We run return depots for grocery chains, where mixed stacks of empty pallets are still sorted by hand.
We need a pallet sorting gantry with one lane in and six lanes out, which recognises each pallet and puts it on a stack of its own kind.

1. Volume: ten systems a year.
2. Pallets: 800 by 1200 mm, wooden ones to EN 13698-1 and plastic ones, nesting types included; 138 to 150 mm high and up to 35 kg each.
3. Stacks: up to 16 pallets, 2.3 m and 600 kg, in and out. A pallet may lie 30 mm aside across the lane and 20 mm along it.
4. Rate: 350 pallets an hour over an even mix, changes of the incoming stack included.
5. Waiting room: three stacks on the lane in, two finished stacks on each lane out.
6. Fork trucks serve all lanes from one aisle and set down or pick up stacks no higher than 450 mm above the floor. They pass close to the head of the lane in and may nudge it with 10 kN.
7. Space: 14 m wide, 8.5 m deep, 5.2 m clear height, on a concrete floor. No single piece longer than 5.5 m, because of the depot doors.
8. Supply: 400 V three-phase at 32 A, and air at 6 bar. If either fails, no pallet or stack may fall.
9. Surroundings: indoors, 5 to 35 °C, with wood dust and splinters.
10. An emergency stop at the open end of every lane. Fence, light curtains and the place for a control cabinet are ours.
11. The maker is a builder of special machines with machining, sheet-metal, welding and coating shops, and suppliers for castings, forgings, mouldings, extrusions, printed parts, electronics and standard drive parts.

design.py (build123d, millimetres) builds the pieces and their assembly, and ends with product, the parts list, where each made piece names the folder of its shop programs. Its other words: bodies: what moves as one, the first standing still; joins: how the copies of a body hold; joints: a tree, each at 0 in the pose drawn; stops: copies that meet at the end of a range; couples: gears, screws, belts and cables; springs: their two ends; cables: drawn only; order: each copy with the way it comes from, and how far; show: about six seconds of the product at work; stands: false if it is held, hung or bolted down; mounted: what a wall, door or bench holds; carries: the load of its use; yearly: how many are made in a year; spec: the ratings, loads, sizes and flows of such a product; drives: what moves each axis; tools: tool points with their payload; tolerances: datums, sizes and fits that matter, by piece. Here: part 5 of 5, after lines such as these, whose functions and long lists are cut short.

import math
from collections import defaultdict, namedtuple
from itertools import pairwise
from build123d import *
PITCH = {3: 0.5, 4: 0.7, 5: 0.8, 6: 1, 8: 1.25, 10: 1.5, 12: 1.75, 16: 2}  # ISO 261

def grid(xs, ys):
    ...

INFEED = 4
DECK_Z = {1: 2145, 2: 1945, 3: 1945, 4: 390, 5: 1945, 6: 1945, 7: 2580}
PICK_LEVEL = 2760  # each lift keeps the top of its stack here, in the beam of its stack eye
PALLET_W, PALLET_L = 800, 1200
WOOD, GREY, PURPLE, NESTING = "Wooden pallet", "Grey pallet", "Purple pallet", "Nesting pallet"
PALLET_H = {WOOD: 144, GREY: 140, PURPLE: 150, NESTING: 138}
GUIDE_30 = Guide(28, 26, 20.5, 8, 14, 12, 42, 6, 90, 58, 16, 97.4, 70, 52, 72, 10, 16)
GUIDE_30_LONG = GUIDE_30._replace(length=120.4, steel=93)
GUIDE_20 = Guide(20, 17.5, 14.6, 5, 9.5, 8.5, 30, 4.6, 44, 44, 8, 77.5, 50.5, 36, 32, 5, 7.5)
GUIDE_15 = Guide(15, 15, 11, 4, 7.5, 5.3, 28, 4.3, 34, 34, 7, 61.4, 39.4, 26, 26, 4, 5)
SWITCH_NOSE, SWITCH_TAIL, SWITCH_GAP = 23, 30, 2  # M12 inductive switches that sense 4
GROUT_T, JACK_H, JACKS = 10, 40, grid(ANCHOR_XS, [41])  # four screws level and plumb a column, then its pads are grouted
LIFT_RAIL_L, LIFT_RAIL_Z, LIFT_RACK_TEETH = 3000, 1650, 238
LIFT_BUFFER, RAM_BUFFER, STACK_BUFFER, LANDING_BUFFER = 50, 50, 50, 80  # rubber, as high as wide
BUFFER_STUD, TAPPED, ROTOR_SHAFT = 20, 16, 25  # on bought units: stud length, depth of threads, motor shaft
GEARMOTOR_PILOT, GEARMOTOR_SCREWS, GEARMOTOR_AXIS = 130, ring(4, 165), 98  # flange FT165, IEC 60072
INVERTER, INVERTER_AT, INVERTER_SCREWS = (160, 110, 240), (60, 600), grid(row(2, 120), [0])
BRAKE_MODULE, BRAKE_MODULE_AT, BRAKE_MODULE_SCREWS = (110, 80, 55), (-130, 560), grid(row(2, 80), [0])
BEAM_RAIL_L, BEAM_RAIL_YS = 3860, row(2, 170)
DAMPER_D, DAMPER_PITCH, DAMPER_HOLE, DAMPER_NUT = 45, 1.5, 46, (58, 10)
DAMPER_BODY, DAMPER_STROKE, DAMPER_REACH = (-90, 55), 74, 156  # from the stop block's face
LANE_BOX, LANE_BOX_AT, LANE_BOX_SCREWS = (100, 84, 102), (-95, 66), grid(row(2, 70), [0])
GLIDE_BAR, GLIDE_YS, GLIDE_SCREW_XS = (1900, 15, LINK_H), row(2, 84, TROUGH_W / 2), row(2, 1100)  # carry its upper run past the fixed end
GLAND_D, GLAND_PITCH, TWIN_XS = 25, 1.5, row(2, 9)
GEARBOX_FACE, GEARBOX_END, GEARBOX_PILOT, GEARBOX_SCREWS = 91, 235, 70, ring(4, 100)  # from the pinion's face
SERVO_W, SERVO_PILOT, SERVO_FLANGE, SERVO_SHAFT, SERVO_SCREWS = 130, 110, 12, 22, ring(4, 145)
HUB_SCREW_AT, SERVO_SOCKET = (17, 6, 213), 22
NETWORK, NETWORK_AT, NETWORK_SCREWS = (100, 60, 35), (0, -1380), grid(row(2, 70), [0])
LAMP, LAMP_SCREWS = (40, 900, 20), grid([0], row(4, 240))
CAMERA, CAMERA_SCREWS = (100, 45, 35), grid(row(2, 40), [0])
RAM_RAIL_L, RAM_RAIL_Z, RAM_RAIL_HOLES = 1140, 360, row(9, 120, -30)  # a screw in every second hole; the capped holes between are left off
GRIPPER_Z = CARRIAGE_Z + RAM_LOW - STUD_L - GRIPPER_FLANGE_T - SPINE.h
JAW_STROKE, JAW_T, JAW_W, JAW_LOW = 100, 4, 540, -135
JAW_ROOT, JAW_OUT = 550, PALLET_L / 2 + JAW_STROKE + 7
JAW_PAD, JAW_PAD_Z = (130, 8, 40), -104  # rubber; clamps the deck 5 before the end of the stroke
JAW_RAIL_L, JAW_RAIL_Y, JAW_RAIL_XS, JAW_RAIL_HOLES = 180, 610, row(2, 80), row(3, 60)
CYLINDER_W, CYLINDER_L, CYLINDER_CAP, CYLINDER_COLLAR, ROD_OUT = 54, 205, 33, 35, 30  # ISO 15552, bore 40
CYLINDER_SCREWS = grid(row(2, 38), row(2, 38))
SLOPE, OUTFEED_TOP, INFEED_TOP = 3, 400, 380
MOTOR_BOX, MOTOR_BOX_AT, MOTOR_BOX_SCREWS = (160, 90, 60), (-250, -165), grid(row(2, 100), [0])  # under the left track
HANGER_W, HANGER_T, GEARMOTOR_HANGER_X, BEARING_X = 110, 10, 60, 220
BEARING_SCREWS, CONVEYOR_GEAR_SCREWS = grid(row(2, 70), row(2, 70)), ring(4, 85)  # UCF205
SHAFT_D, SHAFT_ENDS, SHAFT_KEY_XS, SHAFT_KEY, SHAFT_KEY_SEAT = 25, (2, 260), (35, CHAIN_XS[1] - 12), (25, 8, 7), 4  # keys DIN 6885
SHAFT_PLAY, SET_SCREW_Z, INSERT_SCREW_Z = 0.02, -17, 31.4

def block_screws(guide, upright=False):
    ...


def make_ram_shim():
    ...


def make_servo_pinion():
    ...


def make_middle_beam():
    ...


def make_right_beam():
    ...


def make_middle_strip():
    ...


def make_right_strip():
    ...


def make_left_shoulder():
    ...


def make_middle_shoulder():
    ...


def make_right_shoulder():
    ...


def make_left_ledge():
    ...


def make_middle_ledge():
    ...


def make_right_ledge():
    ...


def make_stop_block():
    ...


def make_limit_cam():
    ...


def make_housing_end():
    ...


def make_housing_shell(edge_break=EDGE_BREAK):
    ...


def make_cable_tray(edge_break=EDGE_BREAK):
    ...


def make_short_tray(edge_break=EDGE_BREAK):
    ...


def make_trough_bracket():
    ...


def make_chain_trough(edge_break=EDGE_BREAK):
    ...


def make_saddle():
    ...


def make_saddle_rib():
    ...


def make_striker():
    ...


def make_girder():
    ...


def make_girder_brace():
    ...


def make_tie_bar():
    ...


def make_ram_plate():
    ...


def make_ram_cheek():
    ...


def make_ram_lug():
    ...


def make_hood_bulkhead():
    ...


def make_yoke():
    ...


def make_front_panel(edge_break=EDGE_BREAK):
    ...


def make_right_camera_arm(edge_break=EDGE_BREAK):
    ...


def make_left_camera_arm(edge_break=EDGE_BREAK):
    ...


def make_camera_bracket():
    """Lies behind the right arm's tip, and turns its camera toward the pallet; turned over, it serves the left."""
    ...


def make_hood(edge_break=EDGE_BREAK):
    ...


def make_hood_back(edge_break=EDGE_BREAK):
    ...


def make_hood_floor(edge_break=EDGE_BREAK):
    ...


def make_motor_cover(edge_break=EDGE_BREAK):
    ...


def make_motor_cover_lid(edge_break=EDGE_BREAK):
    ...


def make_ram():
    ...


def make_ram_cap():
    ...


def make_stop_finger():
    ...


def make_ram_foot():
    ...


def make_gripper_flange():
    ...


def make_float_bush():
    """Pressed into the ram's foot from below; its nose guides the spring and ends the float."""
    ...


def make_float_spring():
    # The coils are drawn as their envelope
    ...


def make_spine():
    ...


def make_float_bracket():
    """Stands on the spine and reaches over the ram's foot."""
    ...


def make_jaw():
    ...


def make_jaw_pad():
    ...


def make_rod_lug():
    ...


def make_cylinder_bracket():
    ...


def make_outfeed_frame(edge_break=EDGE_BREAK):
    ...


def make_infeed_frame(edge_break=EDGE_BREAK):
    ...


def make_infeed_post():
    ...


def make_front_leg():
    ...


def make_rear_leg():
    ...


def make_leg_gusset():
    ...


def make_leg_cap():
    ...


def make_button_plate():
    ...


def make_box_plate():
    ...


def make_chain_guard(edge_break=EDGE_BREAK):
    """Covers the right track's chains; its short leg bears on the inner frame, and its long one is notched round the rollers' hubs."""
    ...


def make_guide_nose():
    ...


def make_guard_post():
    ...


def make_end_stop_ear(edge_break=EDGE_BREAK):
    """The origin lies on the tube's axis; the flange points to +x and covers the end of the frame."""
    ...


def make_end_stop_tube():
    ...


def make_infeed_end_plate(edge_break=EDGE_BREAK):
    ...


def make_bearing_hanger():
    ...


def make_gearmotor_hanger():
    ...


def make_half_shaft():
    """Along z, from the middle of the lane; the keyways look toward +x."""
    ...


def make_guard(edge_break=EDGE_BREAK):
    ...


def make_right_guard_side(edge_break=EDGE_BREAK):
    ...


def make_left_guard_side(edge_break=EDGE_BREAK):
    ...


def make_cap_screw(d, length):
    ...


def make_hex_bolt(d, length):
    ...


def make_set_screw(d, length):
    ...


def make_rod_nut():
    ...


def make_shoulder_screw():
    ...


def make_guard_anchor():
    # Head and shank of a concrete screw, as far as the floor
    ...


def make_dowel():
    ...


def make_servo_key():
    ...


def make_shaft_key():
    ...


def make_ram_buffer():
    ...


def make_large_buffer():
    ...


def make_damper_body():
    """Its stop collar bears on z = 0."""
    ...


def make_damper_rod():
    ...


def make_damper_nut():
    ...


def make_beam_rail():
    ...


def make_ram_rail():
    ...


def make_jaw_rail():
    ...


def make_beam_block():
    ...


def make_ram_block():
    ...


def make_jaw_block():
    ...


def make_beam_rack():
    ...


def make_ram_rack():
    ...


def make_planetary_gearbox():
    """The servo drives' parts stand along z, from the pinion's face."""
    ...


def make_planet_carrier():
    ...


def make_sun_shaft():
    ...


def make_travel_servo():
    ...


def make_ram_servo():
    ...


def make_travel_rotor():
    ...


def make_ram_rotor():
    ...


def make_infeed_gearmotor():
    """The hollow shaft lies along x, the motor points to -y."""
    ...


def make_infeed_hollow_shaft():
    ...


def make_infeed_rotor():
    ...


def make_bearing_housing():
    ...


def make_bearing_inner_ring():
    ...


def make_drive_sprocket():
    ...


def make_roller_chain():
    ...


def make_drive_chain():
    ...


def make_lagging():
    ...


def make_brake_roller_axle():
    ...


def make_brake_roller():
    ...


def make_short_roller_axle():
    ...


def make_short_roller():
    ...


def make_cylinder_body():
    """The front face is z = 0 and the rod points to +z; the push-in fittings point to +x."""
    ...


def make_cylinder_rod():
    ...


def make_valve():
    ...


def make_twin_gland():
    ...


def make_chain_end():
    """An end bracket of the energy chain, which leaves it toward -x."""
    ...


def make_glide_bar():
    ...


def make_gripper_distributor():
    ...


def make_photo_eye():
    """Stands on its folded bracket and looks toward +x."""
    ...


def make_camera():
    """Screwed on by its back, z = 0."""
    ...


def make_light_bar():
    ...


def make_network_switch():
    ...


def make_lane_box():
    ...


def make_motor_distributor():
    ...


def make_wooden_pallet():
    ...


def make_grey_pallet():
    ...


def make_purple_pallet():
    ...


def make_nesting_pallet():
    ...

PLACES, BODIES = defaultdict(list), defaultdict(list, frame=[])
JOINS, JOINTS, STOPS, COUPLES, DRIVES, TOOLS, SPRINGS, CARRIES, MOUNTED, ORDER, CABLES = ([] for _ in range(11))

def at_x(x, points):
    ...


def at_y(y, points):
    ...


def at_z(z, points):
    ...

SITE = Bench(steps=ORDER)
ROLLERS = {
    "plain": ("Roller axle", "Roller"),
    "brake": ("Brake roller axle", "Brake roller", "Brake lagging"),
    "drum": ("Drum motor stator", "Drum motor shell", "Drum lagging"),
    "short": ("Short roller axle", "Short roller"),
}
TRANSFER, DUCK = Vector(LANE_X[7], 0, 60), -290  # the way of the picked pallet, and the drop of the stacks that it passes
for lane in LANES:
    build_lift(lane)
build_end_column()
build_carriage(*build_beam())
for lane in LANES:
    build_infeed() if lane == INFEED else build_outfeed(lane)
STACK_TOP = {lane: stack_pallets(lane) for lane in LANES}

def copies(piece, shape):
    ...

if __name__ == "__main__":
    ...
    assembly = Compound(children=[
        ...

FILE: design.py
        *copies("Left shoulder", make_left_shoulder()),  # Left shoulder
        *copies("Left ledge", make_left_ledge()),  # Left ledge
        *copies("Stop block", make_stop_block()),  # Stop block
        *copies("Limit cam", make_limit_cam()),  # Limit cam
        *copies("Trough bracket", make_trough_bracket()),  # Trough bracket
        *copies("Cap screw M16x30", make_cap_screw(16, 30)),  # Cap screw M16x30
        *copies("Middle beam", make_middle_beam()),  # Middle beam
        *copies("Middle strip", make_middle_strip()),  # Middle strip
        *copies("Middle shoulder", make_middle_shoulder()),  # Middle shoulder
        *copies("Middle ledge", make_middle_ledge()),  # Middle ledge
        *copies("Right beam", make_right_beam()),  # Right beam
        *copies("Right strip", make_right_strip()),  # Right strip
        *copies("Right shoulder", make_right_shoulder()),  # Right shoulder
        *copies("Right ledge", make_right_ledge()),  # Right ledge
        *copies("Beam rail", make_beam_rail()),  # Beam rail
        *copies("Beam block", make_beam_block()),  # Beam block
        *copies("Beam rack", make_beam_rack()),  # Beam rack
        *copies("Cap screw M6x25", make_cap_screw(6, 25)),  # Cap screw M6x25
        *copies("Housing shell", make_housing_shell()),  # Housing shell
        *copies("Housing end", make_housing_end()),  # Housing end
        *copies("Damper body", make_damper_body()),  # Damper body
        *copies("Damper rod", make_damper_rod()),  # Damper rod
        *copies("Damper nut", make_damper_nut()),  # Damper nut
        *copies("Large buffer", make_large_buffer()),  # Large buffer
        *copies("Hex bolt M16x30", make_hex_bolt(16, 30)),  # Hex bolt M16x30
        *copies("Short tray", make_short_tray()),  # Short tray
        *copies("Cable tray", make_cable_tray()),  # Cable tray
        *copies("Lane box", make_lane_box()),  # Lane box
        *copies("Chain trough", make_chain_trough()),  # Chain trough
        *copies("Chain end", make_chain_end()),  # Chain end
        *copies("Glide bar", make_glide_bar()),  # Glide bar
        *copies("Photo eye", make_photo_eye()),  # Photo eye
        *copies("Ram", make_ram()),  # Ram
        *copies("Ram foot", make_ram_foot()),  # Ram foot
        *copies("Ram cap", make_ram_cap()),  # Ram cap
        *copies("Float bush", make_float_bush()),  # Float bush
        *copies("Ram rail", make_ram_rail()),  # Ram rail
        *copies("Ram block", make_ram_block()),  # Ram block
        *copies("Cap screw M5x16", make_cap_screw(5, 16)),  # Cap screw M5x16
        *copies("Ram rack", make_ram_rack()),  # Ram rack
        *copies("Stop finger", make_stop_finger()),  # Stop finger
        *copies("Cap screw M8x80", make_cap_screw(8, 80)),  # Cap screw M8x80
        *copies("Twin gland", make_twin_gland()),  # Twin gland
        *copies("Saddle", make_saddle()),  # Saddle
        *copies("Girder", make_girder()),  # Girder
        *copies("Saddle rib", make_saddle_rib()),  # Saddle rib
        *copies("Striker", make_striker()),  # Striker
        *copies("Ram plate", make_ram_plate()),  # Ram plate
        *copies("Girder brace", make_girder_brace()),  # Girder brace
        *copies("Ram cheek", make_ram_cheek()),  # Ram cheek
        *copies("Ram lug", make_ram_lug()),  # Ram lug
        *copies("Tie bar", make_tie_bar()),  # Tie bar
        *copies("Hood bulkhead", make_hood_bulkhead()),  # Hood bulkhead
        *copies("Yoke", make_yoke()),  # Yoke
        *copies("Ram buffer", make_ram_buffer()),  # Ram buffer
        *copies("Travel planet carrier", make_planet_carrier()),  # Travel planet carrier
        *copies("Travel sun shaft", make_sun_shaft()),  # Travel sun shaft
        *copies("Travel gearbox", make_planetary_gearbox()),  # Travel gearbox
        *copies("Servo key", make_servo_key()),  # Servo key
        *copies("Servo pinion", make_servo_pinion()),  # Servo pinion
        *copies("Travel servo", make_travel_servo()),  # Travel servo
        *copies("Travel rotor", make_travel_rotor()),  # Travel rotor
        *copies("Ram planet carrier", make_planet_carrier()),  # Ram planet carrier
        *copies("Ram sun shaft", make_sun_shaft()),  # Ram sun shaft
        *copies("Ram gearbox", make_planetary_gearbox()),  # Ram gearbox
        *copies("Ram servo", make_ram_servo()),  # Ram servo
        *copies("Ram rotor", make_ram_rotor()),  # Ram rotor
        *copies("Ram shim", make_ram_shim()),  # Ram shim
        *copies("Hood floor", make_hood_floor()),  # Hood floor
        *copies("Network switch", make_network_switch()),  # Network switch
        *copies("Camera", make_camera()),  # Camera
        *copies("Light bar", make_light_bar()),  # Light bar
        *copies("Hood", make_hood()),  # Hood
        *copies("Hood back", make_hood_back()),  # Hood back
        *copies("Front panel", make_front_panel()),  # Front panel
        *copies("Left camera arm", make_left_camera_arm()),  # Left camera arm
        *copies("Right camera arm", make_right_camera_arm()),  # Right camera arm
        *copies("Camera bracket", make_camera_bracket()),  # Camera bracket
        *copies("Motor cover", make_motor_cover()),  # Motor cover
        *copies("Motor cover lid", make_motor_cover_lid()),  # Motor cover lid
        *copies("Spine", make_spine()),  # Spine
        *copies("Gripper flange", make_gripper_flange()),  # Gripper flange
        *copies("Dowel", make_dowel()),  # Dowel
        *copies("Cap screw M8x30", make_cap_screw(8, 30)),  # Cap screw M8x30
        *copies("Valve", make_valve()),  # Valve
        *copies("Cap screw M4x30", make_cap_screw(4, 30)),  # Cap screw M4x30
        *copies("Gripper distributor", make_gripper_distributor()),  # Gripper distributor
        *copies("Jaw rail", make_jaw_rail()),  # Jaw rail
        *copies("Cap screw M4x16", make_cap_screw(4, 16)),  # Cap screw M4x16
        *copies("Jaw block", make_jaw_block()),  # Jaw block
        *copies("Cylinder body", make_cylinder_body()),  # Cylinder body
        *copies("Cylinder rod", make_cylinder_rod()),  # Cylinder rod
        *copies("Cylinder bracket", make_cylinder_bracket()),  # Cylinder bracket
        *copies("Cap screw M6x16", make_cap_screw(6, 16)),  # Cap screw M6x16
        *copies("Jaw", make_jaw()),  # Jaw
        *copies("Rod lug", make_rod_lug()),  # Rod lug
        *copies("Jaw pad", make_jaw_pad()),  # Jaw pad
        *copies("Rod nut", make_rod_nut()),  # Rod nut
        *copies("Float spring", make_float_spring()),  # Float spring
        *copies("Shoulder screw", make_shoulder_screw()),  # Shoulder screw
        *copies("Float bracket", make_float_bracket()),  # Float bracket
        *copies("Outfeed frame", make_outfeed_frame()),  # Outfeed frame
        *copies("End stop ear", make_end_stop_ear()),  # End stop ear
        *copies("Leg gusset", make_leg_gusset()),  # Leg gusset
        *copies("Front leg", make_front_leg()),  # Front leg
        *copies("Rear leg", make_rear_leg()),  # Rear leg
        *copies("Leg cap", make_leg_cap()),  # Leg cap
        *copies("Button plate", make_button_plate()),  # Button plate
        *copies("End stop tube", make_end_stop_tube()),  # End stop tube
        *copies("Brake roller axle", make_brake_roller_axle()),  # Brake roller axle
        *copies("Brake roller", make_brake_roller()),  # Brake roller
        *copies("Brake lagging", make_lagging()),  # Brake lagging
        *copies("Infeed frame", make_infeed_frame()),  # Infeed frame
        *copies("Gearmotor hanger", make_gearmotor_hanger()),  # Gearmotor hanger
        *copies("Bearing hanger", make_bearing_hanger()),  # Bearing hanger
        *copies("Guard post", make_guard_post()),  # Guard post
        *copies("Box plate", make_box_plate()),  # Box plate
        *copies("Motor distributor", make_motor_distributor()),  # Motor distributor
        *copies("Infeed post", make_infeed_post()),  # Infeed post
        *copies("Infeed gearmotor", make_infeed_gearmotor()),  # Infeed gearmotor
        *copies("Infeed hollow shaft", make_infeed_hollow_shaft()),  # Infeed hollow shaft
        *copies("Infeed rotor", make_infeed_rotor()),  # Infeed rotor
        *copies("Half shaft", make_half_shaft()),  # Half shaft
        *copies("Bearing housing", make_bearing_housing()),  # Bearing housing
        *copies("Bearing inner ring", make_bearing_inner_ring()),  # Bearing inner ring
        *copies("Set screw M6x8", make_set_screw(6, 8)),  # Set screw M6x8
        *copies("Shaft key", make_shaft_key()),  # Shaft key
        *copies("Drive sprocket", make_drive_sprocket()),  # Drive sprocket
        *copies("Short roller axle", make_short_roller_axle()),  # Short roller axle
        *copies("Short roller", make_short_roller()),  # Short roller
        *copies("Infeed end plate", make_infeed_end_plate()),  # Infeed end plate
        *copies("Drive chain", make_drive_chain()),  # Drive chain
        *copies("Roller chain", make_roller_chain()),  # Roller chain
        *copies("Chain guard", make_chain_guard()),  # Chain guard
        *copies("Guide nose", make_guide_nose()),  # Guide nose
        *copies("Guard", make_guard()),  # Guard
        *copies("Left guard side", make_left_guard_side()),  # Left guard side
        *copies("Right guard side", make_right_guard_side()),  # Right guard side
        *copies("Guard anchor", make_guard_anchor()),  # Guard anchor
        *copies("Wooden pallet", make_wooden_pallet()),  # Wooden pallet
        *copies("Nesting pallet", make_nesting_pallet()),  # Nesting pallet
        *copies("Grey pallet", make_grey_pallet()),  # Grey pallet
        *copies("Purple pallet", make_purple_pallet()),  # Purple pallet
    ])

# ---------------------------------------------------------------- product

PLUM, ORANGE, WHITE, PALE = "#43334b paint", "#e8622f paint", "#f4f4f4 paint", "#c4c2c8 paint"
S235, S355, DC01, C45, SHEET_ALLOY, BAR_ALLOY = "mild steel S235", "structural steel S355", "steel DC01", "steel C45", "aluminium 5052-H32", "aluminium 6061-T6"
MADE = {
    (S355, PLUM): "Foot, Lift column, End column, Platform end, Platform free side, Platform arm side, Platform slat, Left beam, Middle beam, Right beam",
    (S235, PLUM): "Floor pad, Base plate, Column cap, Column strip, Column shoulder, Rack strip, Buffer lug, Long duct, Cable hanger, Eye lug, Clamp lug, Slide side, Slide back, Drive plate, Drive shelf, "
                  "Platform boss, Platform cap, Stop post, Left strip, Middle strip, Right strip, Left shoulder, Middle shoulder, Right shoulder, Beam pad, Stop block, Limit cam, Trough bracket, Housing end, Housing shell, "
                  "Saddle, Saddle rib, Striker, Girder, Girder brace, Tie bar, Ram plate, Ram cheek, Ram lug, Hood bulkhead, Yoke",
    (S235, PALE): "Left ledge, Middle ledge, Right ledge",
    (DC01, "#45414a paint"): "Cable tray, Short tray, Chain trough",
    (S355, ORANGE): "Arm cheek, Arm cross tube, Lift arm, Arm sleeve, Outfeed frame",
    (S235, ORANGE): "Arm cap, Bed frame, Infeed frame, Cross member, Front bed post, Rear bed post, Level bed post, Infeed post, Front leg, Rear leg, "
                    "Leg gusset, Leg cap, End stop ear, End stop tube, Infeed end plate, Bearing hanger, Gearmotor hanger, Guard, Left guard side, Right guard side, "
                    "Button plate, Eye stand, Box plate, Chain guard, Guide nose, Guard post",
    (S235, WHITE): "Camera bracket",
    (S235, "zinc steel"): "End washer, Stop finger, Jaw, Rod lug, Cylinder bracket, Float bracket",
    ("rubber NR", "black rubber"): "Jaw pad",
    (DC01, "zinc steel"): "Lift shim, Cheek shim, Ram shim",
    (C45, "steel"): "Lift pinion, Servo pinion, Half shaft",
    (SHEET_ALLOY, PLUM): "Lift cover wall, Lift cover top, Front panel, Left camera arm, Right camera arm, Hood, Hood back, Motor cover, Motor cover lid",
    (SHEET_ALLOY, "#8a878b paint"): "Hood floor",
    (BAR_ALLOY, WHITE): "Ram, Ram cap, Ram foot",
    (BAR_ALLOY, "anodised aluminium"): "Spine, Gripper flange",
    ("phosphor bronze", "bronze"): "Float bush",
    ("spring steel", "blackened steel"): "Float spring",
    ("FR4", "green plastic"): "Interface board",
}


def holes(d, points, start, end, at=at_z):
    return [{"male": False, "d": d, "pitch": PITCH[d], "from": a, "to": b} for a, b in zip(at(start, points), at(end, points))]


def stud(d, start, end, pitch=None, male=True):
    return [{"male": male, "d": d, "pitch": pitch or PITCH[d], "from": [0, 0, start], "to": [0, 0, end]}]


def bought(name, material, finish, grams, threads=()):
    return {"bought": name, "material": material, "finish": finish, "grams": round(grams), **({"threads": threads} if threads else {})}


def guide_pieces(use, guide, size, length, grams_a_mm, block_grams, finish):
    name = f"profile rail and carriage {size}, {length} long"
    return {f"{use} rail": bought(name, "bearing steel", finish, length * grams_a_mm),
            f"{use} block": bought(name, "bearing steel", "ground steel", block_grams, holes(guide.thread, block_screws(guide), guide.top, guide.top - guide.deep))}


def servo_pieces(use, ratio, rating, grams):
    gearbox, motor = f"planetary gearbox 115, {ratio}:1, sealed, 200 N m, shaft 32 with key", f"AC servo motor 130, 400 V, {rating}, with 24 V holding brake 9 N m and multiturn absolute encoder"
    threads = holes(8, GEARBOX_SCREWS, GEARBOX_FACE, GEARBOX_FACE + TAPPED) + holes(8, SERVO_SCREWS, GEARBOX_END, GEARBOX_END - TAPPED)
    return {f"{use} gearbox": bought(gearbox, "steel", "grey paint", 5000, threads),
            f"{use} planet carrier": bought(gearbox, "steel", "steel", 2300, SHAFT_THREAD),
            f"{use} sun shaft": bought(gearbox, "steel", "steel", 550, holes(5, [HUB_SCREW_AT[::2]], -1, -15, at_y)),
            f"{use} servo": bought(motor, "aluminium", "black paint", 0.72 * grams),
            f"{use} rotor": bought(motor, "steel", "steel", 0.28 * grams)}


def roller_pieces(kind, name, *grams):
    looks = (("steel", "zinc steel"), ("steel", WHITE), ("rubber NBR", "#f0f0f0 plastic"))
    return {piece: bought(name, *look, mass) for piece, look, mass in zip(ROLLERS[kind], looks, grams)}


def pallet_piece(name, material, finish, grams):
    return {**bought(name, material, finish, grams), "prop": True}


SHAFT_THREAD = holes(10, [(0, 0)], 1, 25)
LIFT_GEARMOTOR = "helical-bevel gearbox 37:1 with motor 400 V 2.2 kW 1430 rpm, 24 V spring brake 40 N m and absolute encoder"

INFEED_GEARMOTOR = "helical-bevel gearbox 22:1, hollow shaft 25, with motor 400 V 0.55 kW 1400 rpm"
CYLINDER = "ISO 15552 air cylinder 40 x 100, cushioned, with position transmitter and push-in check valves, 754 N at 6 bar"
BEARING, STOP_STATION = "square flange ball bearing for a 25 mm shaft, sealed insert UC205", "boxed emergency stop button, 40 mm mushroom head, two NC contacts 24 V"
DAMPER = "hydraulic shock absorber M45 x 1.5, stroke 74, 1130 J a stroke, with return spring and stop collar"
STANDARDS = {"Cap screw": "ISO4762", "Button screw": "ISO7380", "Hex bolt": "ISO4017", "Set screw": "ISO4026"}
BOUGHT = {
    **{piece: {"bought": piece.replace(kind, standard)} for kind, standard in STANDARDS.items() for piece in PLACES if piece.startswith(kind)},
    "Rod nut": {"bought": "ISO4035 M12x1.25"},
    "Standoff": {"bought": "STANDOFF M3x8"},
    "Clinch nut": {"bought": "CLINCH M5"},
    "Dowel": {"bought": "ISO2338 6x20"},
    "Shear pin": {"bought": "ISO2338 16x26"},
    "Shoulder screw": bought("shoulder screw 16 x 60, M12, ISO 7379, 12.9", "steel", "blackened steel", 145, stud(12, 0, -18)),
    "Floor anchor": bought("wedge anchor M20 x 170 with nut and washer", "steel", "zinc steel", 180),
    "Levelling screw": bought("levelling screw M16 x 40 with hexagon socket and thrust pad 32", "steel", "zinc steel", 72, stud(16, JACK_H, 3)),
    "Grout bed": bought("epoxy machine grout, poured", "epoxy resin", "grey paint", 700),
    "Guard anchor": bought("concrete screw 16 x 100 with hexagon head", "steel", "zinc steel", 40),
    "Lift key": bought("feather key 12 x 8 x 56, DIN 6885 A", C45, "steel", 40),
    "Servo key": bought("feather key 10 x 8 x 50, DIN 6885 A", C45, "steel", 30),
    "Shaft key": bought("feather key 8 x 7 x 25, DIN 6885 A", C45, "steel", 10),
    "Lift buffer": bought("rubber buffer 50 x 50, stud M10", "rubber", "black rubber", 160, stud(10, 0, -BUFFER_STUD)),
    "Ram buffer": bought("rubber buffer 50 x 50, stud M10", "rubber", "black rubber", 160, stud(10, 0, -BUFFER_STUD)),
    "Stack buffer": bought("rubber buffer 50 x 50, stud M10", "rubber", "black rubber", 160, stud(10, 0, -BUFFER_STUD)),
    "Damper body": bought(DAMPER, "steel", "blackened steel", 1250, stud(DAMPER_D, 0, DAMPER_BODY[0], DAMPER_PITCH)),
    "Damper rod": bought(DAMPER, "chromed steel C45", "chrome", 380),
    "Damper nut": bought("slotted locking ring M45 x 1.5", "steel", "blackened steel", 75, stud(DAMPER_D, 0, DAMPER_NUT[1], DAMPER_PITCH, male=False)),
    "Large buffer": bought("rubber buffer 80 x 80, stud M12", "rubber", "black rubber", 580, stud(12, 0, -BUFFER_STUD)),
    "Levelling foot": bought("bolt-down levelling foot 110, M16, with insert for tube 40 x 3", "steel", "zinc steel", 750),
    **guide_pieces("Lift", GUIDE_30, "30, flanged, 38.7 kN", LIFT_RAIL_L, 4.47, 1090, "blackened steel"),
    **guide_pieces("Beam", GUIDE_30_LONG, "30, flanged, long, 47.3 kN", BEAM_RAIL_L, 4.47, 1440, "blackened steel"),
    **guide_pieces("Ram", GUIDE_20, "20, standard, 17.8 kN", RAM_RAIL_L, 2.21, 300, "ground steel"),
    **guide_pieces("Jaw", GUIDE_15, "15, standard, 11.4 kN", JAW_RAIL_L, 1.45, 180, "ground steel"),
    "Lift rack": bought("gear rack module 4, 40 x 40, 238 teeth, hardened", C45, "blackened steel", 33400),
    "Beam rack": bought("gear rack module 2, 24 x 24, matched set of 6 x 288 teeth, hardened", C45, "blackened steel", 44400),
    "Ram rack": bought("gear rack module 2, 24 x 24, 124 teeth, hardened", C45, "steel", 3100),
    **servo_pieces("Travel", 5, "3 kW, 4000 rpm", 12500),
    **servo_pieces("Ram", 10, "1.5 kW, 3000 rpm", 8500),
    "Lift gearbox": bought(LIFT_GEARMOTOR, "cast iron", "blue paint", 19000, holes(10, GEARMOTOR_SCREWS, -GEARMOTOR_AXIS, TAPPED - GEARMOTOR_AXIS, at_y)),
    "Lift output shaft": bought(LIFT_GEARMOTOR, "steel", "steel", 5000, SHAFT_THREAD),
    "Lift motor": bought(LIFT_GEARMOTOR, "aluminium", "blue paint", 17000),
    "Lift rotor": bought(LIFT_GEARMOTOR, "steel", "steel", 7000),
    "Lift brake": bought(LIFT_GEARMOTOR, "steel", "zinc steel", 4500),
    "Lift encoder": bought(LIFT_GEARMOTOR, "aluminium", "black paint", 350),
    "Infeed gearmotor": bought(INFEED_GEARMOTOR, "aluminium", "#9c9aa0 paint", 12000, holes(8, CONVEYOR_GEAR_SCREWS, GEARMOTOR_HANGER_X, GEARMOTOR_HANGER_X - TAPPED, at_x)),
    "Infeed hollow shaft": bought(INFEED_GEARMOTOR, "steel", "steel", 2000),
    "Infeed rotor": bought(INFEED_GEARMOTOR, "steel", "steel", 3000),
    "Bearing housing": bought(BEARING, "cast iron", "green paint", 745),
    "Bearing inner ring": bought(BEARING, "bearing steel 100Cr6", "bright steel", 86, holes(6, [(0, INSERT_SCREW_Z)], 16.8, SHAFT_D / 2, at_x)),
    "Drive sprocket": bought("sprocket 10B-1, 14 teeth, bore 25, keyway 8", C45, "steel", 470, holes(6, [(0, SET_SCREW_Z)], 25, SHAFT_D / 2 + 3.3, at_x)),
    "Roller chain": bought("roller chain 10B-1, simplex, 36 pitches", "steel", "steel", 540),
    "Drive chain": bought("roller chain 10B-1, simplex, 40 pitches", "steel", "steel", 600),
    **roller_pieces("plain", "conveyor roller 89 x 3, 903 between frames, axle 20, sealed bearings 6204", 2200, 6200),
    **roller_pieces("brake", "speed controller roller 90 with 4 mm white rubber lagging, 903 between frames, centrifugal brake, 0.3 m/s", 3800, 5700, 1150),
    **roller_pieces("drum", "drum motor 90 for pallets with 4 mm white rubber lagging, 400 V 220 W, 0.3 m/s, with brake", 9500, 5700, 1150),
    **roller_pieces("short", "conveyor roller 89 x 3, 363 between frames, double sprocket 10B-1 with 14 teeth", 900, 3400),
    "Cylinder body": bought(CYLINDER, "aluminium", "anodised aluminium", 755, holes(6, CYLINDER_SCREWS, 0, -TAPPED)),
    "Cylinder rod": bought(CYLINDER, "chromed steel C45", "chrome", 365, stud(12, ROD_OUT + JAW_STROKE, ROD_OUT + JAW_STROKE + 24, 1.25)),
    "Valve": bought("pneumatic solenoid valve 5/2, G1/4, 24 V DC 3 W, two coils, with fittings and silencers", "aluminium", "black plastic", 360),
    "Cable gland": bought("cable gland M25 x 1.5, cable 9 to 17 mm, nylon, IP68", "pa6", "light grey plastic", 19, stud(GLAND_D, 0, -9, GLAND_PITCH)),
    "Twin gland": bought("cable gland M25 x 1.5, insert for two lines of 8 mm, nylon, IP68", "pa6", "light grey plastic", 20, stud(GLAND_D, 0, -9, GLAND_PITCH)),
    "Gland nut": bought("lock nut M25 x 1.5 for a cable gland, nylon", "pa6", "light grey plastic", 3, stud(GLAND_D, 0, 6, GLAND_PITCH, male=False)),
    "Chain end": bought("energy chain 93 x 35, radius 110, 6.1 m, gliding, with two end brackets", "PA6-GF30", "black plastic", 65),
    "Glide bar": bought("glide bar 15 x 35 x 1900 for an energy chain trough, with M5 inserts", "HDPE", "black plastic", 940, holes(5, grid(GLIDE_SCREW_XS, [0]), 0, TAPPED)),
    "Duct bush": bought("ribbed edge grommet for tube 40 x 30 x 2", "LDPE", "black plastic", 4),
    "Cable clamp": bought("strain relief cable clamp, split block with five inserts, 8 to 14 mm", "PA6-GF30", "black plastic", 48),
    "Gripper distributor": bought("junction box 24 V with IO-Link sensor hub, eight keyed M12 sockets", "PBT-GF30", "black plastic", 130),
    "Limit switch": bought("inductive limit switch M12, range 4 mm on all metals, 24 V PNP", "stainless steel", "stainless steel", 30, stud(12, 0, -SWITCH_NOSE, 1)),
    "Photo eye": bought("laser photo eye with background suppression, 0.05 to 1 m, 24 V PNP, with bracket and M12 plug", "plastic", "black plastic", 110),
    "Camera": bought("colour and depth camera, field 87 x 58 degrees, PoE 48 V 7 W", "aluminium", "#9c9aa0 paint", 300, holes(5, CAMERA_SCREWS, 0, TAPPED)),
    "Light bar": bought("LED light bar 900, 24 V 20 W", "aluminium", WHITE, 800, holes(5, LAMP_SCREWS, 0, TAPPED)),
    "Network switch": bought("PoE network switch, 5 ports, 48 V", "aluminium", "grey paint", 300, holes(5, NETWORK_SCREWS, 0, TAPPED)),
    "Lane box": bought("field distributor 400 V 32 A and 24 V, with motor starters, bus inputs and a two-channel safe input", "aluminium", "dark grey paint", 900, holes(5, LANE_BOX_SCREWS, 0, TAPPED)),
    "Lift inverter": bought("frequency inverter 400 V 3 kW with safe torque off, safe brake control and braking resistor", "aluminium", "grey paint", 3200, holes(6, INVERTER_SCREWS, 0, TAPPED)),
    "Safe brake module": bought("safe brake relay 24 V 2 A, two monitored channels that switch both poles, with varistor, PL d", "aluminium", "yellow paint", 350, holes(5, BRAKE_MODULE_SCREWS, 0, TAPPED)),
    "Motor distributor": bought("motor distribution box 400 V 10 A, five protected outlets with keyed sockets", "aluminium", "dark grey paint", 900, holes(5, MOTOR_BOX_SCREWS, 0, TAPPED)),
    "Connector box": bought("terminal box with heavy connector, 400 V 32 A, earth stud and air coupling", "steel", "dark grey paint", 3500),
    "Stop station base": bought(STOP_STATION, "abs", "grey plastic", 71),
    "Stop station lid": bought(STOP_STATION, "abs", "yellow plastic", 54),
    "Stop button": bought(STOP_STATION, "pa6", "red plastic", 14),
    WOOD: pallet_piece("EUR pallet 1200 x 800, EN 13698-1", "pine", "#e0b070 paint", 22000),
    GREY: pallet_piece("plastic pallet 1200 x 800, three runners", "HDPE", "#77736f plastic", 14000),
    PURPLE: pallet_piece("heavy plastic pallet 1200 x 800, three runners", "HDPE", "#6a36a6 plastic", 18000),
    NESTING: pallet_piece("nesting plastic pallet 1200 x 800, nine feet", "HDPE", "#6b6866 plastic", 7000),
}

LANDING_Z = GRIPPER_Z - LANDING_BUFFER  # the gripper's pads land on the pallet's deck
PRESENT, PICK = PICK_LEVEL - STACK_TOP[INFEED], PICK_LEVEL - LANDING_Z
RECEIVE = PICK_LEVEL + TRANSFER.Z - PALLET_H[WOOD] - DECK_Z[7]
DISCHARGE = OUTFEED_TOP - DECK_Z[6]
CLAMPED = JAW_OUT - JAW_T - JAW_PAD[1] - PALLET_L / 2
SHUT, OPEN = ({"front jaw": at, "rear jaw": at} for at in (CLAMPED, 0))
FEED_IN = {drive["joint"]: -720 for drive in DRIVES if drive["joint"].startswith("infeed")}

product = {
    "name": "Pallet sorting gantry",
    "yearly": 10,
    "pieces": {
        **{piece: {"folder": piece.lower().replace(" ", "_"), "material": material, "finish": finish} for (material, finish), pieces in MADE.items() for piece in pieces.split(", ")},
        **BOUGHT,
    },
    "bodies": dict(BODIES),
    "joins": JOINS,
    "joints": JOINTS,
    "stops": STOPS,
    "couples": COUPLES,
    "springs": SPRINGS,
    "drives": DRIVES,
    "tools": TOOLS,
    # Rails, all from the cabinet (left out) through the connector box behind the last column:
    #   400 V three-phase, 32 A, with earth, 24 V 20 A, bus and two safe stop channels: trunk (16) from lane box to lane box
    #   servo drives 400 V, 20 A and 10 A peak; carriage 24 V 4 A; PoE 48 V 1 A; air 6 bar
    # Each rail has its breaker in the cabinet, and the board its fuse; every 400 V cable has an earth core, and the frame is earthed at the connector box
    # Travel and ram servos with brakes and encoders: their drives with safe brake outputs in the cabinet, one hybrid cable each (14, 12) through the energy chain
    # Lift motor, encoder and top limit switch: the inverter on the slide (12, 6, 5), 9 A peak; a hanging loop (14) from its lane box brings 400 V, 24 V, bus and both stop channels
    # Lift brake (1.7 A): the safe brake module (6), which the inverter works and watches (7); it opens both poles, and its varistor drops the brake fast
    # Drum motors of the lift beds: starters in the lane boxes (12); infeed gearmotor and its four drum motors (10, 8): the motor distributor, on lane box 4's second starter (10)
    # Stack eyes and the lanes' eyes: inputs of the lane boxes (5)
    # Light bar: output 1 of the carriage's board; the two travel limits in series: its input 1; the two ram limits in series: its input 2 (5); the signal cable (10) feeds it
    # Valve coils, pallet eye, float switches and the jaws' transmitters (open, clamped, empty): the gripper's distributor (5, 4), and on to the board's outputs 2 and 3 and input 3 (8)
    # Four cameras: the network switch (6), fed by the data cable (8); cylinders: the valve (6), fed by the air line (8)
    # Stop buttons, two channels each: on the last column to the connector box (7), at each lane's end to its lane box's safe input (5);
    #   any of them makes the safety controller brake all axes and open both stop channels, which takes the torque off and drops the brakes
    # Cable ties and the plugs on the leads are left off
    "cables": CABLES,
    "order": ORDER,
    "show": [
        {"move": {"lift 4": PRESENT, "ram": PICK, "lift 5": DUCK, "lift 6": 0.2 * DISCHARGE}, "seconds": 1.3},
        {"move": {**SHUT, "lift 6": 0.3 * DISCHARGE}, "seconds": 0.65},
        {"move": {"carriage": TRANSFER.X, "ram": PICK + TRANSFER.Z, "picked pallet": TRANSFER.length, "lift 6": 0.7 * DISCHARGE, **FEED_IN}, "seconds": 2.7},
        {"move": {"lift 7": RECEIVE, "lift 6": 0.8 * DISCHARGE}, "seconds": 0.65},
        {"move": {**OPEN, "lift 6": 0.9 * DISCHARGE}, "seconds": 0.65},
        {"move": {"ram": 0, "lift 6": DISCHARGE}, "seconds": 0.65},
        {"move": {"carriage": 0, "conveyor 6": 540, "lift 1": -PALLET_H[NESTING], "lift 2": -PALLET_H[GREY], "lift 3": -PALLET_H[GREY]}, "seconds": 2.7},
    ],
    "carries": CARRIES,
    # The shear pins' holes are drilled and reamed through both pieces at assembly, with the arm levelled or the mesh set and the screws tight
    "tolerances": {"together": [["Arm cheek", "Slide side"], ["Drive plate", "Slide back"]]},
    # The site's fence and light curtains, which keep people from the lifts and carry further stop buttons at hand height, are left out
    "stands": False,
    "mounted": MOUNTED,
    "spec": {"grams": 7250000, "volts": 400},  # an estimate: 7.25 t for the whole line, less its cabinet
}
